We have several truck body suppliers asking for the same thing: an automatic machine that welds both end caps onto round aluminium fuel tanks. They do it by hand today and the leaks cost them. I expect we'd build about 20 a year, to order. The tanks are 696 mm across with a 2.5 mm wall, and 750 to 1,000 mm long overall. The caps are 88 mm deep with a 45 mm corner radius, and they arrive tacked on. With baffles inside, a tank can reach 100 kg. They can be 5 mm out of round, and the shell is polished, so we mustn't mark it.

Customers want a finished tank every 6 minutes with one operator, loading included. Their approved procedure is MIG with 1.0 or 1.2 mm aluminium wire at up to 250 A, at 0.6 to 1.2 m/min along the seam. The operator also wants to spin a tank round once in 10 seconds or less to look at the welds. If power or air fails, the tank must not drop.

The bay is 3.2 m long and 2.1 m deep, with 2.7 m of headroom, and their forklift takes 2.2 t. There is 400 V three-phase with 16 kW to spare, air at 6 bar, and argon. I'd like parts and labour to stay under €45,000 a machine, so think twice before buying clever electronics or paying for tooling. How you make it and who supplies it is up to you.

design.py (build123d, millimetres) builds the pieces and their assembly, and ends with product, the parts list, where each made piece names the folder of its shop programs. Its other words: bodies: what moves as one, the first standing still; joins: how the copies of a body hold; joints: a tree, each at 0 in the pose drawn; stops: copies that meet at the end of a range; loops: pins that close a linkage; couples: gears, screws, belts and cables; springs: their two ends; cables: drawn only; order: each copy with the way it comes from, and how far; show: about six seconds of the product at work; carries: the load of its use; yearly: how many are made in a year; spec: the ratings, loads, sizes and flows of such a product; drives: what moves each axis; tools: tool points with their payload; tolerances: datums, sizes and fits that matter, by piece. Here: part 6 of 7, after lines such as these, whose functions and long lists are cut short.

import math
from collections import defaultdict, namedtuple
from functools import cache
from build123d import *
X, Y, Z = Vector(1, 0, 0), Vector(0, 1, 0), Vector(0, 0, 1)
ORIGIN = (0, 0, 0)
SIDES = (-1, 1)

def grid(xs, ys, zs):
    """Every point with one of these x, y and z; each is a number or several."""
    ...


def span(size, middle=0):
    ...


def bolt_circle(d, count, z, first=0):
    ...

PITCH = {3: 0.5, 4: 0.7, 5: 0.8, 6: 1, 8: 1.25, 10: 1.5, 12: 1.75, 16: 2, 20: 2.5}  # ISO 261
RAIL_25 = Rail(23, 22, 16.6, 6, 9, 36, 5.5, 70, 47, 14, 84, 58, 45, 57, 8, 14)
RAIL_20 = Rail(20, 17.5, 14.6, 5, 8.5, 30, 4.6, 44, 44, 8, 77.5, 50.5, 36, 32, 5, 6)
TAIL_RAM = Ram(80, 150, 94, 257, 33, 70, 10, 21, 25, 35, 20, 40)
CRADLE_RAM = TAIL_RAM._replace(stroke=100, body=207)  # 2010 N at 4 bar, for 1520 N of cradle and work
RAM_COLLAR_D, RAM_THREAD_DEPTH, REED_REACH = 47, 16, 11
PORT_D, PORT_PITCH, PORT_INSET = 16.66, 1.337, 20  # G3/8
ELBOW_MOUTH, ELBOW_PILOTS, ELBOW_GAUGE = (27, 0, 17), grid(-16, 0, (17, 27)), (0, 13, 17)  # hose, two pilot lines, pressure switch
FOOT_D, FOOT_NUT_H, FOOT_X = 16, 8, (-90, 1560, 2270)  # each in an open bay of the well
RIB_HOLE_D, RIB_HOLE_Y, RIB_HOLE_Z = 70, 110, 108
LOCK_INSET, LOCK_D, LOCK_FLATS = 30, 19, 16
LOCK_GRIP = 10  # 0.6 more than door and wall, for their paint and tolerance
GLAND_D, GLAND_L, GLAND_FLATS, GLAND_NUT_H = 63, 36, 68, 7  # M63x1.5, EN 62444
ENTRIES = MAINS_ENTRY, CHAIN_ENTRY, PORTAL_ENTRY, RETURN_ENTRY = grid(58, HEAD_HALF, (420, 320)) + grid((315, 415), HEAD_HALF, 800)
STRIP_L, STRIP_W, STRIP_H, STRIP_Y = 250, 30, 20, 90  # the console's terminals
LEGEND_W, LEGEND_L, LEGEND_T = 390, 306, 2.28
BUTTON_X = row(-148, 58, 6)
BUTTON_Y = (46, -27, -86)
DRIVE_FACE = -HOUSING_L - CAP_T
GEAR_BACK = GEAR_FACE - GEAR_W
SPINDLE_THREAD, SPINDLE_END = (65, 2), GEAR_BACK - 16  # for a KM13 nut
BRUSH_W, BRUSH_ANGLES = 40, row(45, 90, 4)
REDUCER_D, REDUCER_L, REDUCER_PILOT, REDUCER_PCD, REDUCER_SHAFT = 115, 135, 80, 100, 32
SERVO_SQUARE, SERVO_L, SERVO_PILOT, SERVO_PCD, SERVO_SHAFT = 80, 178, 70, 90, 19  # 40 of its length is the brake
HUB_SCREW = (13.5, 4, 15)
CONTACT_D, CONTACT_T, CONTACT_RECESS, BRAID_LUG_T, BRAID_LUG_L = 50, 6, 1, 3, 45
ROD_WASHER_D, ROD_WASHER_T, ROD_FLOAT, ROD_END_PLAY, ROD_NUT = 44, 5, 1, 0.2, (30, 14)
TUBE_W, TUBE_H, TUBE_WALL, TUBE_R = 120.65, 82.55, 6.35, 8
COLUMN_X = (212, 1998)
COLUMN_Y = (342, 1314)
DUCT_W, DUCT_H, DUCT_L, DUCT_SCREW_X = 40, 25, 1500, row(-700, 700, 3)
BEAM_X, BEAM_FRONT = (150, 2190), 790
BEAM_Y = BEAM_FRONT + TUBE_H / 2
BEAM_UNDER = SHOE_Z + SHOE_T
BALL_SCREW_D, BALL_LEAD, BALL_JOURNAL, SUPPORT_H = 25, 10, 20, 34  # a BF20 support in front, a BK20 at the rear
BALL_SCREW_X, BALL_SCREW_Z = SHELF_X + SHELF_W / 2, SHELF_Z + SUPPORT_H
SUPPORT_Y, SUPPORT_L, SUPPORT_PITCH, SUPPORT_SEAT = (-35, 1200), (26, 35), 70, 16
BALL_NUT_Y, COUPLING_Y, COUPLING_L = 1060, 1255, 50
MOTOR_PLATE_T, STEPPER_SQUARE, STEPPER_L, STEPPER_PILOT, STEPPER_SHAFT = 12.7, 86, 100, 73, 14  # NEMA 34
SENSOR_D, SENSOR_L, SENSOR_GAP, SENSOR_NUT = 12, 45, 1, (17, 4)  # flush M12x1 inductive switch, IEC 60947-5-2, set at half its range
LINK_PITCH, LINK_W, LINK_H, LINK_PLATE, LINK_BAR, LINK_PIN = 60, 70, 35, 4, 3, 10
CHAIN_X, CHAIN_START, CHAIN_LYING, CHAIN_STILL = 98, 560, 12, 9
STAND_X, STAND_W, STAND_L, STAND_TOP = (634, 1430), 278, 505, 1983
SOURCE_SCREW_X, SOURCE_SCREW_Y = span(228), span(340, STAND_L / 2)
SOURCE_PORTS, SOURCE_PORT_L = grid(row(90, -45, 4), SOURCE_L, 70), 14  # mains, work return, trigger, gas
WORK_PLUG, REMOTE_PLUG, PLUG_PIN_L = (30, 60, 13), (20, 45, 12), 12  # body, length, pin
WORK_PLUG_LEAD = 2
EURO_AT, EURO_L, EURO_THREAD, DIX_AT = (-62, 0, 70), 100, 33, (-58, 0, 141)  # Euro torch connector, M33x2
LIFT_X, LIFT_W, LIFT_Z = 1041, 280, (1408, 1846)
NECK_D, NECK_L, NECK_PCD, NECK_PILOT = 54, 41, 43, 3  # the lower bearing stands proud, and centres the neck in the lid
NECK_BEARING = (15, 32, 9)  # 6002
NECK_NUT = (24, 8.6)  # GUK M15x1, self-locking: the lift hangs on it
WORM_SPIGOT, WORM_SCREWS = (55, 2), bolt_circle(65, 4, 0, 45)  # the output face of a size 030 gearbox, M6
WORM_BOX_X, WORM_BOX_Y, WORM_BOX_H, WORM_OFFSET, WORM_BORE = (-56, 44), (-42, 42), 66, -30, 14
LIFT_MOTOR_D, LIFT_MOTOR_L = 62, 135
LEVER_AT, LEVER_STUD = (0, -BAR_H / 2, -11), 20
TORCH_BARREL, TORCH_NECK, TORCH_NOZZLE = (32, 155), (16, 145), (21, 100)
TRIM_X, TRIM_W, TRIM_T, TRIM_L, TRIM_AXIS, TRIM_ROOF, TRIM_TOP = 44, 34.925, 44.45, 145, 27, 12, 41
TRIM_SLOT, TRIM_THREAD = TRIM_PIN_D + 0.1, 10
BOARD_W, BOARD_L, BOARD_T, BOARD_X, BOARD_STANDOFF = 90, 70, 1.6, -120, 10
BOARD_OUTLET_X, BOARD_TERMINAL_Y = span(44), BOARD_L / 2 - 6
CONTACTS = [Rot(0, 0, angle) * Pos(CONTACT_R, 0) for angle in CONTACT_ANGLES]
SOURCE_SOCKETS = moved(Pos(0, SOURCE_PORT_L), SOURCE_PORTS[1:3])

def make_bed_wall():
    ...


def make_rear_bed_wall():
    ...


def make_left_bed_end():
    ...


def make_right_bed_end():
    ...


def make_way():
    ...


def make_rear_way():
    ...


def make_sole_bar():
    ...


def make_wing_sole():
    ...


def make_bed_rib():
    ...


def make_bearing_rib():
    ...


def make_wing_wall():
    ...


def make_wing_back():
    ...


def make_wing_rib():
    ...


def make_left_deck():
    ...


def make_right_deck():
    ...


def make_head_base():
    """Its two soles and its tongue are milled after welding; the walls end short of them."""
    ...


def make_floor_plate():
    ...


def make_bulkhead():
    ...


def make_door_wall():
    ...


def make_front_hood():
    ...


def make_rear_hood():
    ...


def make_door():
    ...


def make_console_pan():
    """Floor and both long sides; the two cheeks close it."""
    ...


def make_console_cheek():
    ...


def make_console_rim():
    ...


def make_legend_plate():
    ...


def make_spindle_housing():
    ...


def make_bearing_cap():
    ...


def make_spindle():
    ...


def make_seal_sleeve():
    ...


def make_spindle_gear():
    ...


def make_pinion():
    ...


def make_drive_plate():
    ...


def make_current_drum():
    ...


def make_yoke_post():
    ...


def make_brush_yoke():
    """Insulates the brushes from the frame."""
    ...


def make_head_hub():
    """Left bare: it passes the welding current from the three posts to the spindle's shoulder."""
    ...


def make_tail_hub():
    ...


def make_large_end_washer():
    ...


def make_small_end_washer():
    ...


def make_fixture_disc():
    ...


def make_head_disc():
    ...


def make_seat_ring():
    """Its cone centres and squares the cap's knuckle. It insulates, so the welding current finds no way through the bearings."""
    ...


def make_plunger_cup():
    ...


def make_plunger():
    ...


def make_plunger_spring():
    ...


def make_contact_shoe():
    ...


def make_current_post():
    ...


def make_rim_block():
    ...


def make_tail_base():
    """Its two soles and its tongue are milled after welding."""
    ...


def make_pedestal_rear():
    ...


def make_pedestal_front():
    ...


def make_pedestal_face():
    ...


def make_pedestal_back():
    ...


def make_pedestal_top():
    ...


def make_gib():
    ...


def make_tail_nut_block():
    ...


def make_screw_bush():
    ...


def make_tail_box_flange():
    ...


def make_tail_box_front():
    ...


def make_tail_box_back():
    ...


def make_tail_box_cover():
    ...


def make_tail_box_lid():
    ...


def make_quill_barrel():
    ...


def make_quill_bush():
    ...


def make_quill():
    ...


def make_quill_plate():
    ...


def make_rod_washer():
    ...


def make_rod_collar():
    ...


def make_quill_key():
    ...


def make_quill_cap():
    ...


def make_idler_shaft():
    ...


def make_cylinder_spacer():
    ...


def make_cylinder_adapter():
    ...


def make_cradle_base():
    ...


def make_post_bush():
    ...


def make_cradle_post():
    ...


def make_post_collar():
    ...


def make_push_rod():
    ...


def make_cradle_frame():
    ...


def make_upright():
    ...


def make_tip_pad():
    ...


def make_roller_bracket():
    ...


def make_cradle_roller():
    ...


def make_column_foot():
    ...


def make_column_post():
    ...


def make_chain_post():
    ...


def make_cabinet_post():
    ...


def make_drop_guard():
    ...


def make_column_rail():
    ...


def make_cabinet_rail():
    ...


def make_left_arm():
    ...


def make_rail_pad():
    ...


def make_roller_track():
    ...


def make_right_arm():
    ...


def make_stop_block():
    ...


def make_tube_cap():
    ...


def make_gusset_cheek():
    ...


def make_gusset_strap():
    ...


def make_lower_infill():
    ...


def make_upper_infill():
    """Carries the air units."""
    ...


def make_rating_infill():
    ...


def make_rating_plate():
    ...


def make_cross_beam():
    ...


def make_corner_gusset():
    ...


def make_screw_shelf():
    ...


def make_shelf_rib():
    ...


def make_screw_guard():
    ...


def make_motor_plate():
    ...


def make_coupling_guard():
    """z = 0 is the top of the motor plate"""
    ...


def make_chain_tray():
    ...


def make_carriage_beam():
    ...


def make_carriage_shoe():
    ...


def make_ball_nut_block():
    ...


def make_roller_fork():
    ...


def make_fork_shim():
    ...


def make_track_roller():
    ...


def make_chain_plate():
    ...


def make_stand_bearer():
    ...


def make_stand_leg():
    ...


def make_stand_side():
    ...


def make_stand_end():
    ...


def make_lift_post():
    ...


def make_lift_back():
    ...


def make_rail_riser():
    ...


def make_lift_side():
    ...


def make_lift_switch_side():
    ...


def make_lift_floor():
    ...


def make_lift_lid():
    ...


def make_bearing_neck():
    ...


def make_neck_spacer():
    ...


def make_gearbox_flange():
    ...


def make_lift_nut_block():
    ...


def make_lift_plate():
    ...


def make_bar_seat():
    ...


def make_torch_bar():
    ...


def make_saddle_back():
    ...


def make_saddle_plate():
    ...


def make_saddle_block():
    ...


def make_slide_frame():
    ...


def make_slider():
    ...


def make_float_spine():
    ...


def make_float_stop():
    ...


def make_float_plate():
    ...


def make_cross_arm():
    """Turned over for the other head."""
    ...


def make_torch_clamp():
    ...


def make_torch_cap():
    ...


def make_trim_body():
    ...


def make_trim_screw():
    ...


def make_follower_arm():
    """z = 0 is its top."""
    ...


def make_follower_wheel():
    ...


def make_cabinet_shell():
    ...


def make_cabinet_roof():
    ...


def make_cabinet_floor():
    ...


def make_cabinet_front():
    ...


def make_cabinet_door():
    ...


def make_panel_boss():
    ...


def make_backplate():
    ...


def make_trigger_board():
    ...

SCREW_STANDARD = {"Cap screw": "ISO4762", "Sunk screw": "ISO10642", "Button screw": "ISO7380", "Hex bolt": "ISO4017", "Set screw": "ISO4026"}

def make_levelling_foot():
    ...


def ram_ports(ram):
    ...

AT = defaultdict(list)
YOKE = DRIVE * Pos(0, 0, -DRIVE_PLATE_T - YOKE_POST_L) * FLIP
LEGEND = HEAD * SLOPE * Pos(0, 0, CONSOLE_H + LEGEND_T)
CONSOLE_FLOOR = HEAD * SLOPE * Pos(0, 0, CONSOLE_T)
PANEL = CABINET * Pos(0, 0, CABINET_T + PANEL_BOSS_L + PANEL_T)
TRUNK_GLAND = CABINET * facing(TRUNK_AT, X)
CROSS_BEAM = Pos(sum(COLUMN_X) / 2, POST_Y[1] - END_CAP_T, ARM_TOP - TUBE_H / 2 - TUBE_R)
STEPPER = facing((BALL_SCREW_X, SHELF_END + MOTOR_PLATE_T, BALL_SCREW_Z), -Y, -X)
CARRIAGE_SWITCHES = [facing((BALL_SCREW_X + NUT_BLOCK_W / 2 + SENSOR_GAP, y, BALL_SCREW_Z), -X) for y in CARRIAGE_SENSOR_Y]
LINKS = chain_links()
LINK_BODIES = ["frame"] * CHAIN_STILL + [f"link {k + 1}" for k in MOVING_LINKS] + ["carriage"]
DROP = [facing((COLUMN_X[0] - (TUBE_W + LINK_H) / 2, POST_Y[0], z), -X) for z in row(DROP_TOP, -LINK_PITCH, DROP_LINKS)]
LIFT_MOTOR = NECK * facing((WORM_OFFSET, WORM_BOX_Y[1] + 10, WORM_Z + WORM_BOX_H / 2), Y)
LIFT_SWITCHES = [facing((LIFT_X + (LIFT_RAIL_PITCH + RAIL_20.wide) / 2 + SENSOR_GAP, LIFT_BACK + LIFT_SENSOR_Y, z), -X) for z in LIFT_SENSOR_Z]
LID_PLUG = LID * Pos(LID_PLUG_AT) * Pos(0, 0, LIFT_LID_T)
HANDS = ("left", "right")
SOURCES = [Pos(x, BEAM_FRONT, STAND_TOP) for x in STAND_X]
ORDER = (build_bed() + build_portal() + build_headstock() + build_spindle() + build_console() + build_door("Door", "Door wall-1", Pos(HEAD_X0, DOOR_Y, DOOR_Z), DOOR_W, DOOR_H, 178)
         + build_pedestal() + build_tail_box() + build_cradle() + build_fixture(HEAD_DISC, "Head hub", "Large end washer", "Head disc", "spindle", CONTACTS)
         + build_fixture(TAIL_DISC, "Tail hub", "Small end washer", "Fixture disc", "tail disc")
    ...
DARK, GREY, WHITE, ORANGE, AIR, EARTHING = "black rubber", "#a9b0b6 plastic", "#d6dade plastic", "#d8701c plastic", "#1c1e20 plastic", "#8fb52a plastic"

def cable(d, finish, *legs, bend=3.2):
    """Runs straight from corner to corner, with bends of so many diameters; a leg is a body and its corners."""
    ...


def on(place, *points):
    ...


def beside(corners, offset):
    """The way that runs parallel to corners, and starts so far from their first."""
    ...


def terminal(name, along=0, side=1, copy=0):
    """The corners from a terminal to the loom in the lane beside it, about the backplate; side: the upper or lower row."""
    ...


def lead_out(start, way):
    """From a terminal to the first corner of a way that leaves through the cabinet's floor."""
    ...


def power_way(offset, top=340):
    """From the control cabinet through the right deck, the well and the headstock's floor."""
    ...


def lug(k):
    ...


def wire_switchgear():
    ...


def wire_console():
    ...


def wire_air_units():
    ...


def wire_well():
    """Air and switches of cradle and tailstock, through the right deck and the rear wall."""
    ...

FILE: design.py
def wire_portal():
    """From the cabinet's rear wall to the stepper and its limit switches, and along the trunking to the console and the servo's encoder."""
    def from_cabinet(start, outside):
        return [*on(PANEL, *terminal(*start)), Vector(outside.X, TRUNK_GLAND.position.Y - 50, outside.Z)]

    x, y, z = PORTAL_ENTRY
    gland, duct, rear = TRUNK_GLAND.position, CROSS_BEAM.position + Vector(0, 0, -(TUBE_H + DUCT_H) / 2), COLUMN_Y[1] + 115
    trunk = [(x, y - 150, z), (x, y + 80, z), (x - 20, y + 200, z), (x - 20, duct.Y, z), (x - 20, duct.Y, duct.Z), *grid(COLUMN_X[1] - 100, (duct.Y, rear), duct.Z),
             *grid(gland.X, rear, (duct.Z, gland.Z)), gland]
    multicore = on(CONSOLE_FLOOR, (0, STRIP_Y - STRIP_W / 2, STRIP_H / 2), *grid(0, -6, (STRIP_H / 2, -70)))
    stop = on(LEGEND, *grid(BUTTON_X[-1], BUTTON_Y[-1], (-52, -80)), *grid(12, -10, (-80, -170)))  # four cores of its own, a pair for each channel
    encoder = on(AT["Servo stator"][0], *grid(0, (SERVO_SQUARE / 2 + 14, SERVO_SQUARE / 2 + 60), 32 - SERVO_L))
    for d, finish, (across, up), start, end in ((12, GREY, (4, -11.5), ("PLC",), multicore), (7, ORANGE, (-6.3, -9), ("Servo amplifier", 80), encoder), (5, DARK, (-6.5, -15.2), ("Safety relay", -7), stop)):
        way = beside(trunk, Vector(across, 0, up))
        cable(d, finish, ("frame", *from_cabinet(start, way[-1]), *way[-2::-1], (way[0].X, way[0].Y, end[-1].Z), *end[::-1]))
    ends = [on(STEPPER, *grid(0, (STEPPER_SQUARE / 2 + 140, STEPPER_SQUARE / 2 + 14), z - STEPPER_L)) for z in (32, 58)]
    ends += [[(BALL_SCREW_X + 105 + 5 * k, COLUMN_Y[1] + 40, duct.Z), *on(at, (60, 20, -SENSOR_L - 20 - 5 * k), (0, 0, -SENSOR_L - 20), (0, 0, -SENSOR_L))] for k, at in enumerate(CARRIAGE_SWITCHES[::-1])]
    for d, (across, up), start, end in zip((8, 6, 4, 4), ((-4, 18), (4, 19), (-3, -19), (3, -19)), (("Stepper driver", 80), ("Stepper driver", 58), ("PLC", 14), ("PLC", 21)), ends):
        outside = gland + Vector(across, 80, up)
        cable(d, DARK, ("frame", *from_cabinet(start, outside), outside, *end))


def up_the_stand(side, k):
    """From behind the beam, up a rear leg and under the stand, into the back of a power source."""
    x, y = STAND_X[side] + 130 - 15 * k, BEAM_FRONT + 2 * TUBE_H + 16
    reach = SOURCE_PORT_L + (0, WORK_PLUG[1], REMOTE_PLUG[1], 0)[k]
    behind, port = on(SOURCES[side] * Pos(SOURCE_PORTS[k]), (0, reach + 45, 0), (0, reach, 0))
    return [(x, y, STAND_TOP - 50), (x, behind.Y, STAND_TOP - 50), behind, port]


def wire_chain():
    x, y, z = CHAIN_ENTRY
    drop = DROP[0].position
    rise = [(x, y - 60, z), (x, drop.Y + 65, z), (drop.X, drop.Y, z + 100), drop + Z * 50][::-1]
    lift_motor = [(LIFT_X + WORM_OFFSET, BEAM_Y + 90, LIFT_MOTOR.position.Z), *on(LIFT_MOTOR, (0, 0, LIFT_MOTOR_L))]
    lid_plug = on(LID_PLUG, (0, 210, -200), (0, 70, 100), (0, 0, 110), (0, 0, 70))
    for d, finish, across, up, start, offset, end in (
            (11, GREY, -20.5, 0, ("Source breaker", 0, -1, 1), (16, 1), up_the_stand(1, 0)), (11, GREY, -9, 0, ("Source breaker", 0, -1), (-16, 1), up_the_stand(0, 0)),
            (8, WHITE, 1, 0, None, None, up_the_stand(1, 3)), (9, DARK, 10, 0, ("Lift driver", 60), (9, -10), lift_motor), (5, DARK, 18, 3, ("PLC", -35, -1), (-7, -9), lid_plug),
            (5, DARK, 18, -3, ("Trigger board", BOARD_OUTLET_X[0]), (-14, -10), up_the_stand(0, 2)), (5, DARK, 23.5, 3, ("Trigger board", BOARD_OUTLET_X[1]), (-8, -16), up_the_stand(1, 2)),
            (5, EARTHING, 23.5, -3, ("Terminal row", -14, -1), (0, -17), lug(3)[::-1])):
        fixed = beside(rise, Vector(up, across, 0))[::-1]
        fixed[:2] = ([*lead_out(start, power_way(offset)), (fixed[0].X, RIB_HOLE_Y + 60, fixed[0].Z), fixed[1]] if start
                     else [*on(AT["Gas inlet"][0], (11, -33, 18), (11, -85, 18)), (x + 38, drop.Y, z + 160), (x + 42, drop.Y, z + 100)])
        links = [(body, *on(at, (across, 0, up))) for at, body in zip(LINKS, LINK_BODIES)][CHAIN_STILL:-2]
        under = Vector(BEAM_X[0] - 20, BEAM_Y + 80 + across, BEAM_UNDER + 22 - up)
        along = [] if finish == EARTHING else grid((STAND_X[0] - STAND_W, Vector(end[0]).X), under.Y + 80, under.Z)
        cable(d, finish, ("frame", *fixed, *on(LINKS[0], (across, -75, up))), *links, (LINK_BODIES[-3], *on(LINKS[-3], (across, LINK_PITCH - 18, up))),
              ("carriage", *on(LINKS[-2], (across, 32, 50)), under + X * across, *along, *end))
    for k, at in enumerate(LIFT_SWITCHES):
        stub = on(at, (0, 0, -SENSOR_L), (0, 0, -SENSOR_L - 16), (75, 0, -SENSOR_L - 16))
        cable(4, DARK, ("carriage", *stub, (stub[-1].X - 40, stub[-1].Y, LID_PLUG.position.Z + 10 + 8 * k), *on(LID_PLUG, (0, 40, 10 + 8 * k), (0, 12, 10 + 8 * k))))


def wire_welding():
    x, y, z = RETURN_ENTRY
    for k, (shoe, post) in enumerate(zip(AT["Braid lug"], AT["Braid lug"][len(CONTACTS):])):
        start, end = (on(at, *grid(0, (BRAID_LUG_L, BRAID_LUG_L + 70), 3.5)) for at in (shoe, post))
        cable(7, "copper", (f"contact {k + 1}", *start), ("spindle", *end[::-1]), bend=6)
    for side, hand in enumerate(HANDS):
        plug, torch = AT["Euro plug"][side], AT["Torch barrel"][side]
        arch = ([(535, 300, 2005), (570, 200, 1925)], [(1280, 415, 1970), (1370, 125, 1895)])[side]  # long enough for the ends of lift, saddle and side slide together
        cable(20, DARK, ("carriage", *on(plug, (0, 0, EURO_L), (0, 0, EURO_L + 60)), arch[0]), (f"{hand} torch", arch[1], *on(torch, *grid(0, 0, (TORCH_BARREL[1] + 60, TORCH_BARREL[1])))), bend=4)
        # the return lead hangs in a loop between the headstock and the carriage
        brush, dx = AT["Brush holder"][(3, 0)[side]], 14 * side - 7
        stand = up_the_stand(side, 1)
        cable(12, DARK, ("frame", *on(brush, (100, 0, 14), (165, 0, 14)), (YOKE.position.X, y - 130, z + 40 - 40 * side), (x + dx, y - 130, z + 12), (x + dx, y + 200, z + 12), (690 + dx, 820, z - 60)),
              ("carriage", (715 + dx, 915, 1300), *([(stand[0][0], stand[0][1], BEAM_UNDER)] if side == 0 else [(750, stand[0][1] + 14, BEAM_UNDER + 16), (stand[0][0], stand[0][1], BEAM_UNDER + 16)]), *stand))
        near, far = (on(at, (96, s * (BRUSH_W / 2 + 4), 18), (96, s * 96, 18)) for at, s in ((brush, SIDES[side]), (AT["Brush holder"][(2, 1)[side]], -SIDES[side])))
        cable(8, DARK, ("frame", *near, far[0]), bend=8)
    drop, stand = DROP[0].position, up_the_stand(0, 3)
    cable(8, WHITE, ("frame", *on(AT["Gas inlet"][0], (-11, -33, 18), (-11, -70, 18)), (drop.X - 24, drop.Y + 42, 490), (drop.X - 24, drop.Y + 42, drop.Z + 30), (108, 300, 1250), (125, 130, 1185),
                     (240, 130, 1205), (480, 520, 1230)), ("carriage", (stand[0][0], stand[0][1], 1400), *stand), bend=8)


for wire in (wire_switchgear, wire_console, wire_air_units, wire_well, wire_portal, wire_chain, wire_welding):
    wire()


# ================================================================ what is made and what is bought
STEEL, C45, ALUMINIUM = "mild steel S235", "steel C45", "aluminium 6061-T6"
BLUE, PALE, PRIMER = "#17498c paint", "#b4bfb0 paint", "#4a1c1c paint"
BLACK, BRIGHT, GROUND = "blackened steel", "bright steel", "ground steel"

HINGE_UNIT = "lift-off barrel hinge for welding, 12 x 60, pin 7"
LOCK_UNIT = "cam lock 19 x 10, cam 30"
HEAD_TAPER = "taper roller bearing 30214, 70 x 125 x 26.25"
TAIL_TAPER = "taper roller bearing 32008, 40 x 68 x 19"
REDUCER_UNIT = "planetary reducer size 120, 125:1, 230 N m, 460 N m in an emergency stop, with clamping hub"
SERVO_UNIT = "AC servo motor 230 V 750 W, 2.4 N m, 3000 rpm, with encoder and spring-applied holding brake 24 V DC, 2.5 N m"
STEPPER_UNIT = "NEMA 34 stepper motor 4.5 N m, 6 A, with encoder"
WORM_UNIT = "worm gear motor 24 V 100 W with encoder, gearbox size 030, 10:1, 300 rpm, 2.4 N m"
BRUSH_UNIT = "sprung brush holder with copper-graphite brush 40 x 20, 160 A"
BUTTON_UNIT = "push button head 22 mm, momentary, raised"
START_UNIT = "mushroom button head 22 mm, 40 mm, momentary"
STOP_UNIT = "emergency stop button 22 mm, 40 mm head, twist release"
STOP_BOX_UNIT = "enclosed emergency stop button, 40 mm head, twist release, two opening contacts 24 V 3 A"
TAIL_RAM_UNIT = "tie-rod air cylinder SC 80 x 150, magnetic piston, 3016 N at 6 bar"
CRADLE_RAM_UNIT = "tie-rod air cylinder SC 80 x 100, magnetic piston, 3016 N at 6 bar"

VALVE_UNIT = "rotary hand valve 4/3, G1/4, with detents and push-in fittings"
TAIL_LEAD_UNIT = "lead screw Tr24x5 with flanged nut, ends machined"
LIFT_LEAD_UNIT = "lead screw Tr20x4 with flanged nut, ends machined"
SIDE_LEAD_UNIT = "lead screw Tr10x2 with round nut, ends machined"
BALL_UNIT = "ball screw and nut 25 x 10, thread 1200 long, ends machined"
FRONT_SUPPORT_UNIT = "floating bearing support unit BF20"
REAR_SUPPORT_UNIT = "fixed bearing support unit BK20"
CARRIAGE_GUIDE = "profile rail and carriage 25, flanged, 1380 long, 26.5 kN"
LIFT_GUIDE = "profile rail and carriage 20, standard, 420 long, 17.8 kN"
FLOAT_GUIDE = "profile rail and carriage 20, standard, 200 long, 17.8 kN"
SOURCE_UNIT = "MIG power source 400 V, 250 A, with wire feeder, 7 kg spool, Euro connector, and rear sockets for the work lead and remote start"
TORCH_UNIT = "straight MIG machine torch 250 A, insulated neck"
TANK_UNIT = "tacked aluminium fuel tank 696 x 1011, the work"


def made(name, material, finish):
    return {"folder": name.lower().replace(" ", "_"), "material": material, "finish": finish}


def bought(what, material, finish, grams, threads=None, **words):
    return {"bought": what, "material": material, "finish": finish, "grams": grams, **({"threads": threads} if threads else {}), **words}


def male(d, start, end, pitch=None):
    return [{"male": True, "d": d, "pitch": pitch or PITCH[d], "from": [0, 0, start], "to": [0, 0, end]}]


def female(d, points, face, depth, pitch=None):
    return [{"male": False, "d": d, "pitch": pitch or PITCH[d], "from": list(p), "to": list(Vector(p) - face * depth)} for p in points]


def ram_threads(ram):
    return female(ram.screw, grid(span(ram.pattern), span(ram.pattern), 0), Z, RAM_THREAD_DEPTH) + female(PORT_D, ram_ports(ram), Y, 10, PORT_PITCH)


def block_threads(rail):
    return female(rail.thread, grid(span(rail.along), span(rail.across), rail.top), Z, rail.deep)


OPERATOR_THREAD = male(22, -1, -16, 1.5)
BLOCK_THREAD = female(22, [(0, 0, -LEGEND_T)], Z, 15, 1.5)
EURO_SOCKET_THREAD = [{"male": True, "d": EURO_THREAD, "pitch": 2, "from": list(Vector(EURO_AT) - Y * 12), "to": list(Vector(EURO_AT) - Y * 24)}]
KNOB_THREAD = female(4, [(10, 0, 6)], X, 6)

# Set screws, shoulder screws, rod ends, the lift screw's nut and all screws in turning pieces or in sheet go in with medium thread lock.
PIECES = {
    "Bed wall": made("Bed wall", STEEL, BLUE),
    "Rear bed wall": made("Rear bed wall", STEEL, BLUE),
    "Left bed end": made("Left bed end", STEEL, BLUE),
    "Right bed end": made("Right bed end", STEEL, BLUE),
    "Wing wall": made("Wing wall", STEEL, BLUE),
    "Wing back": made("Wing back", STEEL, BLUE),
    "Left deck": made("Left deck", STEEL, BLUE),
    "Right deck": made("Right deck", STEEL, BLUE),
    "Column foot": made("Column foot", STEEL, BLUE),
    "Column post": made("Column post", STEEL, BLUE),
    "Chain post": made("Chain post", STEEL, BLUE),
    "Column rail": made("Column rail", STEEL, BLUE),
    "Cabinet post": made("Cabinet post", STEEL, BLUE),
    "Cabinet rail": made("Cabinet rail", STEEL, BLUE),
    "Left arm": made("Left arm", STEEL, BLUE),
    "Right arm": made("Right arm", STEEL, BLUE),
    "Gusset cheek": made("Gusset cheek", STEEL, BLUE),
    "Gusset strap": made("Gusset strap", STEEL, BLUE),
    "Cross beam": made("Cross beam", STEEL, BLUE),
    "Corner gusset": made("Corner gusset", STEEL, BLUE),
    "Sole bar": made("Sole bar", STEEL, PRIMER),
    "Wing sole": made("Wing sole", STEEL, PRIMER),
    "Bed rib": made("Bed rib", STEEL, PRIMER),
    "Bearing rib": made("Bearing rib", STEEL, PRIMER),
    "Wing rib": made("Wing rib", STEEL, PRIMER),
    "Head base": made("Head base", STEEL, PALE),
    "Bulkhead": made("Bulkhead", STEEL, PALE),
    "Door wall": made("Door wall", STEEL, PALE),
    "Front hood": made("Front hood", STEEL, PALE),
    "Rear hood": made("Rear hood", STEEL, PALE),
    "Door": made("Door", STEEL, PALE),
    "Console pan": made("Console pan", STEEL, PALE),
    "Console cheek": made("Console cheek", STEEL, PALE),
    "Console rim": made("Console rim", STEEL, PALE),
    "Panel boss": made("Panel boss", STEEL, PALE),
    "Cabinet shell": made("Cabinet shell", STEEL, PALE),
    "Cabinet roof": made("Cabinet roof", STEEL, PALE),
    "Cabinet floor": made("Cabinet floor", STEEL, PALE),
    "Cabinet front": made("Cabinet front", STEEL, PALE),
    "Cabinet door": made("Cabinet door", STEEL, PALE),
    "Tail base": made("Tail base", STEEL, PALE),
    "Pedestal front": made("Pedestal front", STEEL, PALE),
    "Pedestal rear": made("Pedestal rear", STEEL, PALE),
    "Pedestal face": made("Pedestal face", STEEL, PALE),
    "Pedestal back": made("Pedestal back", STEEL, PALE),
    "Pedestal top": made("Pedestal top", STEEL, PALE),
    "Tail box flange": made("Tail box flange", STEEL, PALE),
    "Tail box front": made("Tail box front", STEEL, PALE),
    "Tail box back": made("Tail box back", STEEL, PALE),
    "Tail box cover": made("Tail box cover", STEEL, PALE),
    "Tail box lid": made("Tail box lid", STEEL, PALE),
    "Floor plate": made("Floor plate", STEEL, PALE),
    "Cradle base": made("Cradle base", STEEL, PALE),
    "Cradle frame": made("Cradle frame", STEEL, PALE),
    "Lower infill": made("Lower infill", STEEL, PALE),
    "Upper infill": made("Upper infill", STEEL, PALE),
    "Rating infill": made("Rating infill", STEEL, PALE),
    "Screw shelf": made("Screw shelf", STEEL, PALE),
    "Shelf rib": made("Shelf rib", STEEL, PALE),
    "Screw guard": made("Screw guard", STEEL, PALE),
    "Motor plate": made("Motor plate", STEEL, PALE),
    "Coupling guard": made("Coupling guard", STEEL, PALE),
    "Chain tray": made("Chain tray", STEEL, PALE),
    "Drop guard": made("Drop guard", STEEL, PALE),
    "Carriage beam": made("Carriage beam", STEEL, PALE),
    "Carriage shoe": made("Carriage shoe", STEEL, PALE),
    "Stand bearer": made("Stand bearer", STEEL, PALE),
    "Stand leg": made("Stand leg", STEEL, PALE),
    "Stand side": made("Stand side", STEEL, PALE),
    "Stand end": made("Stand end", STEEL, PALE),
    "Lift post": made("Lift post", STEEL, PALE),
    "Lift back": made("Lift back", STEEL, PALE),
    "Rail riser": made("Rail riser", STEEL, PALE),
    "Lift side": made("Lift side", STEEL, PALE),
    "Lift switch side": made("Lift switch side", STEEL, PALE),
    "Lift floor": made("Lift floor", STEEL, PALE),
    "Lift lid": made("Lift lid", STEEL, PALE),
    "Saddle plate": made("Saddle plate", STEEL, PALE),
    "Drive plate": made("Drive plate", STEEL, BLACK),
    "Yoke post": made("Yoke post", STEEL, BLACK),
    "Fixture disc": made("Fixture disc", STEEL, BLACK),
    "Head disc": made("Head disc", STEEL, BLACK),
    "Plunger cup": made("Plunger cup", STEEL, BLACK),
    "Rim block": made("Rim block", STEEL, BLACK),
    "Tail nut block": made("Tail nut block", STEEL, BLACK),
    "Ball nut block": made("Ball nut block", STEEL, BLACK),
    "Lift nut block": made("Lift nut block", STEEL, BLACK),
    "Post collar": made("Post collar", STEEL, BLACK),
    "Upright": made("Upright", STEEL, BLACK),
    "Roller fork": made("Roller fork", STEEL, BLACK),
    "Fork shim": made("Fork shim", STEEL, BLACK),
    "Chain plate": made("Chain plate", STEEL, BLACK),
    "Lift plate": made("Lift plate", STEEL, BLACK),
    "Bar seat": made("Bar seat", STEEL, BLACK),
    "Saddle back": made("Saddle back", STEEL, BLACK),
    "Float spine": made("Float spine", STEEL, BLACK),
    "Float plate": made("Float plate", STEEL, BLACK),
    "Float stop": made("Float stop", STEEL, BLACK),
    "Stop block": made("Stop block", STEEL, BLACK),
    "Trim body": made("Trim body", STEEL, BLACK),
    "Spindle housing": made("Spindle housing", C45, BLACK),
    "Bearing cap": made("Bearing cap", C45, BLACK),
    "Tail hub": made("Tail hub", C45, BLACK),
    "Large end washer": made("Large end washer", C45, BLACK),
    "Small end washer": made("Small end washer", C45, BLACK),
    "Gib": made("Gib", C45, BLACK),
    "Quill barrel": made("Quill barrel", C45, BLACK),
    "Quill cap": made("Quill cap", C45, BLACK),
    "Quill key": made("Quill key", C45, BLACK),
    "Cylinder adapter": made("Cylinder adapter", C45, BLACK),
    "Cylinder spacer": made("Cylinder spacer", C45, BLACK),
    "Quill plate": made("Quill plate", C45, BLACK),
    "Rod washer": made("Rod washer", C45, BLACK),
    "Rod collar": made("Rod collar", C45, BLACK),
    "Bearing neck": made("Bearing neck", C45, BLACK),
    "Neck spacer": made("Neck spacer", C45, BLACK),
    "Gearbox flange": made("Gearbox flange", C45, BLACK),
    "Torch bar": made("Torch bar", C45, "phosphated black steel"),
    "Track roller": made("Track roller", C45, BLACK),
    "Follower arm": made("Follower arm", C45, BLACK),
    "Trim screw": made("Trim screw", C45, BLACK),
    "Arm cap": made("Tube cap", STEEL, BLUE),
    "Beam cap": made("Tube cap", STEEL, PALE),
    "Way": made("Way", STEEL, "bare steel"),
    "Rear way": made("Rear way", STEEL, "bare steel"),
    "Rail pad": made("Rail pad", STEEL, "bare steel"),
    "Roller track": made("Roller track", STEEL, "bare steel"),
    "Spindle": made("Spindle", C45, BRIGHT),
    "Head hub": made("Head hub", C45, BRIGHT),
    "Seal sleeve": made("Seal sleeve", C45, BRIGHT),
    "Idler shaft": made("Idler shaft", C45, BRIGHT),
    "Push rod": made("Push rod", C45, BRIGHT),
    "Quill": made("Quill", C45, "chrome"),
    "Cradle post": made("Cradle post", C45, "chrome"),
    "Spindle gear": made("Spindle gear", "alloy steel 42CrMo4", BRIGHT),
    "Pinion": made("Pinion", "alloy steel 42CrMo4", BRIGHT),
    "Follower wheel": made("Follower wheel", "alloy steel 42CrMo4", BRIGHT),
    "Screw bush": made("Screw bush", "phosphor bronze", "bronze"),
    "Quill bush": made("Quill bush", "phosphor bronze", "bronze"),
    "Plunger": made("Plunger", "brass C360", "brass"),
    "Plunger spring": made("Plunger spring", "spring steel", BRIGHT),
    "Post bush": made("Post bush", "cast iron", "bare steel"),
    "Slide frame": made("Slide frame", ALUMINIUM, "black anodised aluminium"),
    "Slider": made("Slider", ALUMINIUM, "black anodised aluminium"),
    "Cross arm": made("Cross arm", ALUMINIUM, "black anodised aluminium"),
    "Torch clamp": made("Torch clamp", ALUMINIUM, "black anodised aluminium"),
    "Torch cap": made("Torch cap", ALUMINIUM, "black anodised aluminium"),
    "Saddle block": made("Saddle block", ALUMINIUM, PALE),
    "Legend plate": made("Legend plate", "aluminium 5052-H32", "#7b8494 paint"),
    "Rating plate": made("Rating plate", "aluminium 5052-H32", "#55585a paint"),
    "Backplate": made("Backplate", STEEL, "zinc steel"),
    "Roller bracket": made("Roller bracket", STEEL, "zinc steel"),
    "Trigger board": made("Trigger board", "FR4", "green plastic"),
    "Current drum": made("Current drum", "copper", "copper"),
    "Contact shoe": made("Contact shoe", "copper", "copper"),
    "Current post": made("Current post", "copper", "copper"),
    "Brush yoke": made("Brush yoke", "phenolic laminate", "#7a4522 plastic"),
    "Seat ring": made("Seat ring", "phenolic laminate", "black plastic"),
    "Tip pad": made("Tip pad", "brass C360", "brass"),
    "Cradle roller": made("Cradle roller", "acetal (POM)", "#d9cfae plastic"),
    "Levelling foot": bought("levelling foot M16 x 80, base 80, 2000 kg", "steel", "zinc steel", 550, male(FOOT_D, 24, 80)),
    "Foot nut": {"bought": "ISO4035 M16"},
    "Roller nut": {"bought": "ISO7040 M10"},
    "Chain nut": {"bought": "ISO7040 M5"},
    "Isolator nut": {"bought": "ISO7040 M5"},
    "Box dowel": {"bought": "ISO2338 8x30"},
    "Thrust nut": {"bought": "ISO7040 M6"},
    "Thrust washer": {"bought": "ISO7089 M6"},
    "Hinge pin half": bought(HINGE_UNIT, "mild steel S235", PALE, 32),
    "Hinge socket half": bought(HINGE_UNIT, "mild steel S235", PALE, 19),
    "Lock barrel": bought(LOCK_UNIT, "zinc", "chrome", 15, male(LOCK_D, 0, -LOCK_GRIP, 1)),
    "Lock plug": bought(LOCK_UNIT, "zinc", "chrome", 13, female(4, [(0, 0, -LOCK_GRIP - 2.1)], -Z, 9)),
    "Lock cam": bought(LOCK_UNIT, "steel", "zinc steel", 9),
    "Lock nut": bought(LOCK_UNIT, "steel", "zinc steel", 3, female(LOCK_D, [ORIGIN], -Z, 3, 1)),
    "Solenoid valve": bought("pneumatic solenoid valve 5/3, exhaust centre, G1/4, 24 V DC 3 W, with push-in fittings", "aluminium", "aluminium", 360),
    "Clamp valve": bought("pneumatic solenoid valve 3/2, normally closed, G1/4, 24 V DC 3 W, with push-in fittings", "aluminium", "aluminium", 220),
    "Dump valve": bought("soft-start and quick-exhaust safety valve 3/2, normally closed, G3/8, 24 V DC 3 W, with spool sensor", "aluminium", "aluminium", 600),
    "Grommet": bought("rubber grommet 70 x 58", "rubber", "black rubber", 18),
    "Conduit gland": bought("conduit gland M63x1.5 for a 54 mm conduit, with cord grip 18 to 25", "PA6", "grey plastic", 110, male(GLAND_D, 0, -15, 1.5)),
    "Cable gland": bought("cable gland M63x1.5 with a multiple insert and strain relief", "PA6", "grey plastic", 100, male(GLAND_D, 0, -15, 1.5)),
    "Gland nut": bought("gland lock nut M63x1.5", "PA6", "grey plastic", 15, female(GLAND_D, [ORIGIN], -Z, GLAND_NUT_H, 1.5)),
    "Air manifold": bought("air branching module G1/4, 10 bar, with a 24 V pressure switch", "aluminium", "aluminium", 260),
    "Isolator": bought("enclosed main switch, lockable, 3 poles, 400 V 63 A", "PC", "#c9c9c4 plastic", 260),
    "Filter regulator": bought("air filter regulator G3/8 with gauge and lockable venting shut-off, 10 bar", "aluminium", "aluminium", 450),
    "Gas inlet": bought("shielding gas inlet block G1/4 with two 8 mm push-in outlets, 10 bar", "brass", "nickel", 320),
    "Earth lug": bought("ring lug M6 for a 6 mm2 earth wire", "copper", "tin", 3),
    "Braid lug": bought("flat pressed lug M6 of a 35 mm2 copper braid, 200 A", "copper", "tin", 30),
    "Terminal strip": bought("barrier terminal strip, 24 poles, 300 V 10 A", "PA6", "black plastic", 190),
    "Filter fan": bought("snap-in cabinet filter fan 150 x 150, 24 V DC 5 W, 55 m3/h, IP54", "ABS", "grey plastic", 450),
    "Outlet filter": bought("snap-in cabinet outlet filter 150 x 150, IP54", "ABS", "grey plastic", 190),
    "DIN rail": bought("DIN rail 35 x 7.5, 400 long", "steel", "zinc steel", 130),
    "Board standoff": bought("hexagon standoff M3 x 10, male and female", "brass", "nickel", 2, male(3, 0, -6) + female(3, [(0, 0, BOARD_STANDOFF)], Z, 7)),
    "Servo amplifier": bought("AC servo amplifier 230 V 750 W, 13 A peak, with safe torque off and brake output", "aluminium", "#30343a plastic", 1500),
    "Stepper driver": bought("closed-loop stepper driver, 230 V in, 6 A out", "aluminium", "black plastic", 900),
    "Lift driver": bought("DC motor driver 24 V, 15 A peak", "aluminium", "black plastic", 350),
    "PLC": bought("PLC 24 V DC, 32 inputs and 16 transistor outputs", "PA6", "grey plastic", 850),
    "Safety relay": bought("two-channel safety relay 24 V DC, six safety contacts 6 A, with feedback loop", "PA6", "#e2c220 plastic", 350),
    "Power supply": bought("DIN rail power supply 230 V to 24 V DC 10 A, 15 A for 4 s, with electronic overload trip", "PA6", "grey plastic", 900),
    "Terminal row": bought("row of DIN rail terminals 10 mm2, 57 A, with neutral and earth blocks", "PA6", "grey plastic", 250),
    "Source breaker": bought("circuit breaker, 3 poles, 400 V C16", "PA6", "grey plastic", 360),
    "Drive breaker": bought("circuit breaker, 1 pole, 230 V C10", "PA6", "grey plastic", 120),
    "Control breaker": bought("circuit breaker, 1 pole, 230 V C4", "PA6", "grey plastic", 120),
    "Contactor": bought("contactor, 3 poles, 400 V 40 A, coil 24 V DC, with mirror contact", "PA6", "grey plastic", 420),
    "Lift contactor": bought("mini contactor, 3 poles, 20 A at 24 V DC, coil 24 V DC, with mirror contact", "PA6", "grey plastic", 220),
    "Lift breaker": bought("circuit breaker, 1 pole, 24 V DC C6", "PA6", "grey plastic", 120),
    "Mains filter": bought("mains filter 230 V 10 A", "PA6", "grey plastic", 300),
    "Spindle bearing cone": bought(HEAD_TAPER, "bearing steel 100Cr6", GROUND, 838),
    "Spindle bearing cup": bought(HEAD_TAPER, "bearing steel 100Cr6", GROUND, 412),
    "Idler bearing cone": bought(TAIL_TAPER, "bearing steel 100Cr6", GROUND, 181),
    "Idler bearing cup": bought(TAIL_TAPER, "bearing steel 100Cr6", GROUND, 89),
    "Spindle seal": bought("rotary shaft seal 80 x 100 x 10, type A, nbr", "rubber", "black rubber", 62),
    "Idler seal": bought("rotary shaft seal 40 x 62 x 7, type A, nbr", "rubber", "black rubber", 26),
    "Quill wiper": bought("metal-cased wiper 90 x 100 x 7, nbr", "rubber", "black rubber", 25),
    "Spindle key": bought("round-ended shaft key 18 x 11 x 36, DIN 6885", "steel C45", BRIGHT, 50),
    "Small key": bought("round-ended shaft key 10 x 8 x 32, DIN 6885", "steel C45", BRIGHT, 19),
    "Lift key": bought("round-ended shaft key 5 x 5 x 25, DIN 6885", "steel C45", BRIGHT, 5),
    "Spindle nut": bought("self-locking slotted nut KM13, M65x2", "steel", BRIGHT, 200, female(SPINDLE_THREAD[0], [ORIGIN], -Z, 12, SPINDLE_THREAD[1])),
    "Ball screw nut": bought("self-locking slotted nut M20x1", "steel", BRIGHT, 22, female(BALL_JOURNAL, [ORIGIN], -Z, 8, 1)),
    "Neck nut": bought("self-locking slotted nut GUK M15x1", "steel", BRIGHT, 14, female(NECK_BEARING[0], [ORIGIN], -Z, NECK_NUT[1], 1)),
    "Reducer housing": bought(REDUCER_UNIT, "steel", "black paint", 7500, female(10, bolt_circle(REDUCER_PCD, 4, 0, 45), Z, 20) + female(6, bolt_circle(SERVO_PCD, 4, -REDUCER_L, 45), -Z, 14)),
    "Reducer output": bought(REDUCER_UNIT, "steel", GROUND, 1400, female(12, [(0, 0, DRIVE_FACE - GEAR_BACK - 1)], Z, 26)),
    "Reducer input": bought(REDUCER_UNIT, "steel", GROUND, 300, female(5, [(HUB_SCREW[0], -0.75, HUB_SCREW[2])], Y, 12)),
    "Servo stator": bought(SERVO_UNIT, "aluminium", "black paint", 2600),
    "Servo rotor": bought(SERVO_UNIT, "steel", GROUND, 1200),
    "Stepper stator": bought(STEPPER_UNIT, "steel", "black paint", 1900),
    "Stepper rotor": bought(STEPPER_UNIT, "steel", GROUND, 650),
    "Proximity switch": bought("inductive proximity sensor M12x1, flush, 2 mm, 24 V DC PNP", "brass", "nickel", 30, male(SENSOR_D, 0, 8 - SENSOR_L, 1)),
    "Switch lock nut": bought("thin lock nut M12x1, 17 across flats", "brass", "nickel", 4, female(SENSOR_D, [ORIGIN], -Z, SENSOR_NUT[1], 1)),
    "Lid plug": bought("circular connector, 8 poles, 10 A, on an M12x1 stud", "zinc", "nickel", 70, male(SENSOR_D, 0, -10, 1)),
    "Idler shim": bought("shim ring 55 x 68 x 1, DIN 988", "steel", BRIGHT, 10),
    "Drum washer": bought("large washer 13 x 37 x 3, ISO 7093", "steel", "zinc steel", 22),
    "Yoke washer": bought("large washer 8.4 x 24 x 2, ISO 7093", "steel", "zinc steel", 6),
    "Brush holder": bought(BRUSH_UNIT, "brass", "brass", 260),
    "Brush": bought(BRUSH_UNIT, "copper graphite", "#5a3c30 plastic", 95),
    "Button bezel": bought(BUTTON_UNIT, "PA6", "black plastic", 10, OPERATOR_THREAD),
    "Yellow button": bought(BUTTON_UNIT, "PC", "#e0c23c plastic", 4),
    "Green button": bought(BUTTON_UNIT, "PC", "#2c6a58 plastic", 4),
    "Red button": bought(BUTTON_UNIT, "PC", "#d4475a plastic", 4),
    "Start bezel": bought(START_UNIT, "PA6", "black plastic", 10, OPERATOR_THREAD),
    "Start mushroom": bought(START_UNIT, "PC", "#f0c828 plastic", 20),
    "Stop bezel": bought(STOP_UNIT, "PA6", "black plastic", 10, OPERATOR_THREAD),
    "Emergency stop": bought(STOP_UNIT, "PC", "#dc3c50 plastic", 20),
    "Stop box": bought(STOP_BOX_UNIT, "PC", "#e2c220 plastic", 170),
    "Stop box head": bought(STOP_BOX_UNIT, "PC", "#dc3c50 plastic", 20),
    "Red lamp": bought("signal lamp head 22 mm, red", "PC", "#d42a44 plastic", 15, OPERATOR_THREAD),
    "Green lamp": bought("signal lamp head 22 mm, green", "PC", "#14a884 plastic", 15, OPERATOR_THREAD),
    "Selector switch": bought("selector head 22 mm, 2 positions, maintained", "PA6", "black plastic", 20, OPERATOR_THREAD),
    "Contact block": bought("contact block 24 V 3 A, two poles, with M22 ring nut", "PA6", "grey plastic", 30, BLOCK_THREAD),
    "Lamp block": bought("LED block 24 V 0.5 W, with M22 ring nut", "PA6", "grey plastic", 25, BLOCK_THREAD),
    "Tail cylinder": bought(TAIL_RAM_UNIT, "aluminium", "#3c3e40 paint", 2000, ram_threads(TAIL_RAM)),
    "Tail cylinder barrel": bought(TAIL_RAM_UNIT, "aluminium", "anodised aluminium", 440),
    "Tail piston rod": bought(TAIL_RAM_UNIT, "steel C45", "chrome", 1200, male(TAIL_RAM.thread, TAIL_RAM.shoulder, TAIL_RAM.shoulder + TAIL_RAM.nose, 1.5)),
    "Cradle cylinder": bought(CRADLE_RAM_UNIT, "aluminium", "#3c3e40 paint", 1900, ram_threads(CRADLE_RAM)),
    "Cradle cylinder barrel": bought(CRADLE_RAM_UNIT, "aluminium", "anodised aluminium", 330),
    "Cradle piston rod": bought(CRADLE_RAM_UNIT, "steel C45", "chrome", 1100, male(CRADLE_RAM.thread, CRADLE_RAM.shoulder, CRADLE_RAM.shoulder + CRADLE_RAM.nose, 1.5)),
    "Reed switch": bought("reed switch 24 V 0.1 A in a spring clip for a 10 mm tie rod", "PA6", "black plastic", 6),
    "Air elbow": bought("throttle elbow G3/8 with pilot-operated check valve and hand release, for a 10 mm hose, 10 bar", "brass", "nickel", 75, male(PORT_D, 0, -8, PORT_PITCH)),
    "Gauge elbow": bought("throttle elbow G3/8 with pilot-operated check valve, hand release and M5 gauge port, for a 10 mm hose, 10 bar", "brass", "nickel", 78,
                          male(PORT_D, 0, -8, PORT_PITCH) + female(5, [ELBOW_GAUGE], Y, 6)),
    "Clamp switch": bought("miniature air pressure switch M5, 1 to 10 bar, 24 V DC", "brass", "black plastic", 20, male(5, 0, -5)),
    "Rod nut": bought("thin self-locking nut M20x1.5, 30 across flats", "steel", "zinc steel", 50, female(TAIL_RAM.thread, [ORIGIN], -Z, ROD_NUT[1], 1.5)),
    "Grease nipple": bought("grease nipple M6x1, DIN 71412 A", "steel", "zinc steel", 3, male(6, 0, -5.5)),
    "Hand valve": bought(VALVE_UNIT, "aluminium", "aluminium", 420),
    "Valve lever": bought(VALVE_UNIT, "PA6", "#1c2030 plastic", 40),
    "Tail lead screw": bought(TAIL_LEAD_UNIT, "steel C45", BRIGHT, 1900),
    "Tail lead nut": bought(TAIL_LEAD_UNIT, "bronze", "bronze", 450),
    "Ball screw": bought(BALL_UNIT, "bearing steel", GROUND, 4600, male(BALL_JOURNAL, SUPPORT_Y[1] - SUPPORT_Y[0] + SUPPORT_L[1] / 2, SUPPORT_Y[1] - SUPPORT_Y[0] + SUPPORT_L[1], 1)),
    "Ball nut": bought(BALL_UNIT, "bearing steel", GROUND, 400),
    "Lift screw": bought(LIFT_LEAD_UNIT, "steel C45", BRIGHT, 1050, male(NECK_BEARING[0], NECK_L, NECK_L + NECK_NUT[1] + 2, 1)),
    "Lift nut": bought(LIFT_LEAD_UNIT, "bronze", "bronze", 500),
    "Side screw": bought(SIDE_LEAD_UNIT, "steel C45", BRIGHT, 120, male(6, 1.5, -10)),
    "Side nut": bought(SIDE_LEAD_UNIT, "bronze", "bronze", 32),
    "Front support": bought(FRONT_SUPPORT_UNIT, "steel", BLACK, 690),
    "Front support ring": bought(FRONT_SUPPORT_UNIT, "bearing steel", GROUND, 80),
    "Rear support": bought(REAR_SUPPORT_UNIT, "steel", BLACK, 1150),
    "Rear support ring": bought(REAR_SUPPORT_UNIT, "bearing steel", GROUND, 105),
    "Coupling": bought("jaw coupling 40 x 50, bores 14 and 17, 17 N m", "aluminium", "aluminium", 140, female(6, grid(20, 0, (9, COUPLING_L - 9)), X, 11.5)),
    "Carriage rail": bought(CARRIAGE_GUIDE, "bearing steel", GROUND, 4430),
    "Carriage block": bought(CARRIAGE_GUIDE, "bearing steel", "#2c3a30 paint", 590, block_threads(RAIL_25)),
    "Lift rail": bought(LIFT_GUIDE, "bearing steel", GROUND, 930),
    "Lift block": bought(LIFT_GUIDE, "bearing steel", GROUND, 300, block_threads(RAIL_20)),
    "Float rail": bought(FLOAT_GUIDE, "bearing steel", "#66665f paint", 450),
    "Float block": bought(FLOAT_GUIDE, "bearing steel", BLACK, 300, block_threads(RAIL_20)),
    "Buffer": bought("rubber buffer 20 x 20 with stud M6 x 8", "rubber", "black rubber", 14, male(6, 0, -8)),
    "Guide bush": bought("sintered bronze bush 12 x 16 x 20", "sintered bronze", "bronze", 12),
    "Guide rod": bought("hardened chromed shaft 12 x 204, f7", "hardened shaft steel", "chrome", 180),
    "Roller pin": bought("shoulder screw 12 x 100, M10, ISO 7379, 12.9", "alloy steel 12.9", BLACK, 111, male(10, 0, -16)),
    "Track axle": bought("shoulder screw 12 x 60, M10, ISO 7379, 12.9", "alloy steel 12.9", BLACK, 76, male(10, 0, -16)),
    "Wheel pin": bought("shoulder screw 8 x 12, M6, ISO 7379, 12.9", "alloy steel 12.9", BLACK, 12, male(6, 0, -11)),
    "Wheel bush": bought("flanged polymer plain bush 8 x 10 x 5.5, insulating, to 200 C", "PA6-GF30", "#d9cfae plastic", 0.4),
    "Trim pin": {"bought": "ISO2338 8x20"},
    "Side knob": bought("star knob 50, bore 8, tapped M4 for a set screw", "PA6-GF30", "black plastic", 30, KNOB_THREAD),
    "Trim knob": bought("star knob 32, bore 8, tapped M4 for a set screw", "PA6-GF30", "black plastic", 14, KNOB_THREAD),
    "Clamp lever": bought("adjustable clamping lever 58 with stud M8 x 20", "zinc", "black paint", 55, male(8, 0, LEVER_STUD)),
    "Neck bearing inner": {"bought": "BEARING 6002"},
    "Neck bearing outer": {"bought": "BEARING 6002"},
    "Worm box": bought(WORM_UNIT, "aluminium", "#b4b4ac paint", 1100, female(6, WORM_SCREWS, -Z, 11)),
    "Worm output": bought(WORM_UNIT, "steel", GROUND, 170),
    "Lift motor": bought(WORM_UNIT, "steel", "black paint", 1400),
    "Cable duct": bought("cable trunking 40 x 25, 1500 long", "PVC", "black plastic", 500),
    "Chain link": bought("energy chain 29 x 53, pitch 60, 22 links", "PA6-GF30", "black plastic", 55),
    "Drop chain link": bought("energy chain 29 x 53, pitch 60, 13 links", "PA6-GF30", "black plastic", 55),
    "Source case": bought(SOURCE_UNIT, "steel", "#e2481a paint", 27000, female(6, grid(SOURCE_SCREW_X, SOURCE_SCREW_Y, 0), -Z, 14)
                          + female(WORK_PLUG[2], SOURCE_SOCKETS[:1], Y, SOURCE_PORT_L, WORK_PLUG_LEAD) + female(REMOTE_PLUG[2], SOURCE_SOCKETS[1:], Y, SOURCE_PORT_L, 1)),
    "Source front": bought(SOURCE_UNIT, "PC-ABS", "#26282a plastic", 1500, EURO_SOCKET_THREAD),
    "Source panel": bought("self-adhesive membrane panel of the power source", "PC", "#dcdce0 plastic", 50),
    "Source knob": bought("push-on control knob 22, bore 6.35", "ABS", "black plastic", 8),
    "Source latch": bought("flush door pull 42 x 32", "PA6", "black plastic", 4),
    "Source socket": bought("welding cable socket 35-50, 13 mm, 315 A", "brass", "brass", 42),
    "Euro plug": bought("Euro torch connector with union nut M33x2 and bend guard", "PA6", "#2a3c86 plastic", 250, female(EURO_THREAD, [ORIGIN], -Z, 14, 2)),
    "Work plug": bought("welding cable plug 35-50, 13 mm, 315 A", "brass", "black rubber", 130, male(WORK_PLUG[2], 0, -PLUG_PIN_L, WORK_PLUG_LEAD)),
    "Remote plug": bought("circular plug M12x1, 4 poles, 4 A", "PA6", "black plastic", 22, male(REMOTE_PLUG[2], 0, -PLUG_PIN_L, 1)),
    "Torch barrel": bought(TORCH_UNIT, "phenolic laminate", "#d8d0b0 plastic", 520),
    "Torch neck": bought(TORCH_UNIT, "copper", "#2a2c2e plastic", 220),
    "Torch nozzle": bought(TORCH_UNIT, "copper", "nickel", 160),
    "Tank shell": bought(TANK_UNIT, "aluminium", "polished aluminium", 12200, prop=True),
    "Tank cap": bought(TANK_UNIT, "aluminium", "polished aluminium", 3500, prop=True),
    **{name: {"bought": f"{SCREW_STANDARD[kind]} {size}"} for name in AT for kind, _, size in [name.rpartition(" ")] if kind in SCREW_STANDARD},
}
PIECES["Trim screw"]["threads"] = male(TRIM_THREAD, -TRIM_ROOF - 7, -TRIM_ROOF - 46)
PIECES["Follower arm"]["threads"] = female(TRIM_THREAD, [ORIGIN], Z, 38)


def copies(name, piece):
    return [place * piece for place in AT[name]]


if __name__ == "__main__":
    assembly = Compound(children=[
        *copies("Bed wall", make_bed_wall()),  # Bed wall
        *copies("Rear bed wall", make_rear_bed_wall()),  # Rear bed wall
        *copies("Left bed end", make_left_bed_end()),  # Left bed end
        *copies("Right bed end", make_right_bed_end()),  # Right bed end
        *copies("Wing wall", make_wing_wall()),  # Wing wall
        *copies("Wing back", make_wing_back()),  # Wing back
        *copies("Left deck", make_left_deck()),  # Left deck
        *copies("Right deck", make_right_deck()),  # Right deck
        *copies("Column foot", make_column_foot()),  # Column foot
        *copies("Column post", make_column_post()),  # Column post
        *copies("Chain post", make_chain_post()),  # Chain post
        *copies("Column rail", make_column_rail()),  # Column rail
        *copies("Cabinet post", make_cabinet_post()),  # Cabinet post
        *copies("Cabinet rail", make_cabinet_rail()),  # Cabinet rail
        *copies("Left arm", make_left_arm()),  # Left arm
        *copies("Right arm", make_right_arm()),  # Right arm
        *copies("Gusset cheek", make_gusset_cheek()),  # Gusset cheek
        *copies("Gusset strap", make_gusset_strap()),  # Gusset strap
        *copies("Cross beam", make_cross_beam()),  # Cross beam
        *copies("Corner gusset", make_corner_gusset()),  # Corner gusset
        *copies("Sole bar", make_sole_bar()),  # Sole bar
        *copies("Wing sole", make_wing_sole()),  # Wing sole
        *copies("Bed rib", make_bed_rib()),  # Bed rib
        *copies("Bearing rib", make_bearing_rib()),  # Bearing rib
        *copies("Wing rib", make_wing_rib()),  # Wing rib
        *copies("Head base", make_head_base()),  # Head base
        *copies("Bulkhead", make_bulkhead()),  # Bulkhead
        *copies("Door wall", make_door_wall()),  # Door wall
        *copies("Front hood", make_front_hood()),  # Front hood
        *copies("Rear hood", make_rear_hood()),  # Rear hood
        *copies("Door", make_door()),  # Door
        *copies("Console pan", make_console_pan()),  # Console pan
        *copies("Console cheek", make_console_cheek()),  # Console cheek
        *copies("Console rim", make_console_rim()),  # Console rim
        *copies("Panel boss", make_panel_boss()),  # Panel boss
        *copies("Cabinet shell", make_cabinet_shell()),  # Cabinet shell
        *copies("Cabinet roof", make_cabinet_roof()),  # Cabinet roof
        *copies("Cabinet floor", make_cabinet_floor()),  # Cabinet floor
        *copies("Cabinet front", make_cabinet_front()),  # Cabinet front
        *copies("Cabinet door", make_cabinet_door()),  # Cabinet door
        *copies("Tail base", make_tail_base()),  # Tail base
        *copies("Pedestal front", make_pedestal_front()),  # Pedestal front
        *copies("Pedestal rear", make_pedestal_rear()),  # Pedestal rear
        *copies("Pedestal face", make_pedestal_face()),  # Pedestal face
        *copies("Pedestal back", make_pedestal_back()),  # Pedestal back
        *copies("Pedestal top", make_pedestal_top()),  # Pedestal top
        *copies("Tail box flange", make_tail_box_flange()),  # Tail box flange
        *copies("Tail box front", make_tail_box_front()),  # Tail box front
        *copies("Tail box back", make_tail_box_back()),  # Tail box back
        *copies("Tail box cover", make_tail_box_cover()),  # Tail box cover
        *copies("Tail box lid", make_tail_box_lid()),  # Tail box lid
        *copies("Floor plate", make_floor_plate()),  # Floor plate
        *copies("Cradle base", make_cradle_base()),  # Cradle base
        *copies("Cradle frame", make_cradle_frame()),  # Cradle frame
        *copies("Lower infill", make_lower_infill()),  # Lower infill
        *copies("Upper infill", make_upper_infill()),  # Upper infill
        *copies("Rating infill", make_rating_infill()),  # Rating infill
        *copies("Screw shelf", make_screw_shelf()),  # Screw shelf
        *copies("Shelf rib", make_shelf_rib()),  # Shelf rib
        *copies("Screw guard", make_screw_guard()),  # Screw guard
        *copies("Motor plate", make_motor_plate()),  # Motor plate
        *copies("Coupling guard", make_coupling_guard()),  # Coupling guard
        *copies("Chain tray", make_chain_tray()),  # Chain tray
        *copies("Drop guard", make_drop_guard()),  # Drop guard
        *copies("Carriage beam", make_carriage_beam()),  # Carriage beam
        *copies("Carriage shoe", make_carriage_shoe()),  # Carriage shoe
        *copies("Stand bearer", make_stand_bearer()),  # Stand bearer
        *copies("Stand leg", make_stand_leg()),  # Stand leg
        *copies("Stand side", make_stand_side()),  # Stand side
        *copies("Stand end", make_stand_end()),  # Stand end
        *copies("Lift post", make_lift_post()),  # Lift post
        *copies("Lift back", make_lift_back()),  # Lift back
        *copies("Rail riser", make_rail_riser()),  # Rail riser
        *copies("Lift side", make_lift_side()),  # Lift side
        *copies("Lift switch side", make_lift_switch_side()),  # Lift switch side
        *copies("Lift floor", make_lift_floor()),  # Lift floor
        *copies("Lift lid", make_lift_lid()),  # Lift lid
        *copies("Saddle plate", make_saddle_plate()),  # Saddle plate
        *copies("Drive plate", make_drive_plate()),  # Drive plate
        *copies("Yoke post", make_yoke_post()),  # Yoke post
        *copies("Fixture disc", make_fixture_disc()),  # Fixture disc
        *copies("Head disc", make_head_disc()),  # Head disc
        *copies("Plunger cup", make_plunger_cup()),  # Plunger cup
        *copies("Seat ring", make_seat_ring()),  # Seat ring
        *copies("Rim block", make_rim_block()),  # Rim block
        *copies("Tail nut block", make_tail_nut_block()),  # Tail nut block
        *copies("Ball nut block", make_ball_nut_block()),  # Ball nut block
        *copies("Lift nut block", make_lift_nut_block()),  # Lift nut block
        *copies("Post collar", make_post_collar()),  # Post collar
        *copies("Upright", make_upright()),  # Upright
        *copies("Roller fork", make_roller_fork()),  # Roller fork
        *copies("Fork shim", make_fork_shim()),  # Fork shim
        *copies("Chain plate", make_chain_plate()),  # Chain plate
        *copies("Lift plate", make_lift_plate()),  # Lift plate
        *copies("Bar seat", make_bar_seat()),  # Bar seat
        *copies("Saddle back", make_saddle_back()),  # Saddle back
        *copies("Float spine", make_float_spine()),  # Float spine
        *copies("Float plate", make_float_plate()),  # Float plate
        *copies("Float stop", make_float_stop()),  # Float stop
        *copies("Stop block", make_stop_block()),  # Stop block
        *copies("Trim body", make_trim_body()),  # Trim body
        *copies("Spindle housing", make_spindle_housing()),  # Spindle housing
        *copies("Bearing cap", make_bearing_cap()),  # Bearing cap
        *copies("Head hub", make_head_hub()),  # Head hub
        *copies("Tail hub", make_tail_hub()),  # Tail hub
        *copies("Large end washer", make_large_end_washer()),  # Large end washer
        *copies("Small end washer", make_small_end_washer()),  # Small end washer
        *copies("Gib", make_gib()),  # Gib
        *copies("Quill barrel", make_quill_barrel()),  # Quill barrel
        *copies("Quill cap", make_quill_cap()),  # Quill cap
        *copies("Quill key", make_quill_key()),  # Quill key
        *copies("Cylinder adapter", make_cylinder_adapter()),  # Cylinder adapter
        *copies("Cylinder spacer", make_cylinder_spacer()),  # Cylinder spacer
        *copies("Quill plate", make_quill_plate()),  # Quill plate
        *copies("Rod washer", make_rod_washer()),  # Rod washer
        *copies("Rod collar", make_rod_collar()),  # Rod collar
        *copies("Bearing neck", make_bearing_neck()),  # Bearing neck
        *copies("Neck spacer", make_neck_spacer()),  # Neck spacer
        *copies("Gearbox flange", make_gearbox_flange()),  # Gearbox flange
        *copies("Torch bar", make_torch_bar()),  # Torch bar
        *copies("Track roller", make_track_roller()),  # Track roller
        *copies("Follower arm", make_follower_arm()),  # Follower arm
        *copies("Trim screw", make_trim_screw()),  # Trim screw
        *copies("Arm cap", make_tube_cap()),  # Arm cap
        *copies("Beam cap", make_tube_cap()),  # Beam cap
        *copies("Way", make_way()),  # Way
        *copies("Rear way", make_rear_way()),  # Rear way
        *copies("Rail pad", make_rail_pad()),  # Rail pad
        *copies("Roller track", make_roller_track()),  # Roller track
        *copies("Spindle", make_spindle()),  # Spindle
        *copies("Seal sleeve", make_seal_sleeve()),  # Seal sleeve
        *copies("Idler shaft", make_idler_shaft()),  # Idler shaft
        *copies("Push rod", make_push_rod()),  # Push rod
        *copies("Quill", make_quill()),  # Quill
        *copies("Cradle post", make_cradle_post()),  # Cradle post
        *copies("Spindle gear", make_spindle_gear()),  # Spindle gear
        *copies("Pinion", make_pinion()),  # Pinion
        *copies("Follower wheel", make_follower_wheel()),  # Follower wheel
        *copies("Screw bush", make_screw_bush()),  # Screw bush
        *copies("Quill bush", make_quill_bush()),  # Quill bush
        *copies("Plunger", make_plunger()),  # Plunger
        *copies("Plunger spring", make_plunger_spring()),  # Plunger spring
        *copies("Post bush", make_post_bush()),  # Post bush
        *copies("Slide frame", make_slide_frame()),  # Slide frame

        *copies("Slider", make_slider()),  # Slider
        *copies("Cross arm", make_cross_arm()),  # Cross arm
        *copies("Torch clamp", make_torch_clamp()),  # Torch clamp
        *copies("Torch cap", make_torch_cap()),  # Torch cap
        *copies("Saddle block", make_saddle_block()),  # Saddle block
        *copies("Legend plate", make_legend_plate()),  # Legend plate
        *copies("Rating plate", make_rating_plate()),  # Rating plate
        *copies("Backplate", make_backplate()),  # Backplate
        *copies("Roller bracket", make_roller_bracket()),  # Roller bracket
        *copies("Trigger board", make_trigger_board()),  # Trigger board
        *copies("Current drum", make_current_drum()),  # Current drum
        *copies("Contact shoe", make_contact_shoe()),  # Contact shoe
        *copies("Current post", make_current_post()),  # Current post
        *copies("Brush yoke", make_brush_yoke()),  # Brush yoke
        *copies("Tip pad", make_tip_pad()),  # Tip pad
        *copies("Cradle roller", make_cradle_roller()),  # Cradle roller
        *copies("Levelling foot", make_levelling_foot()),  # Levelling foot
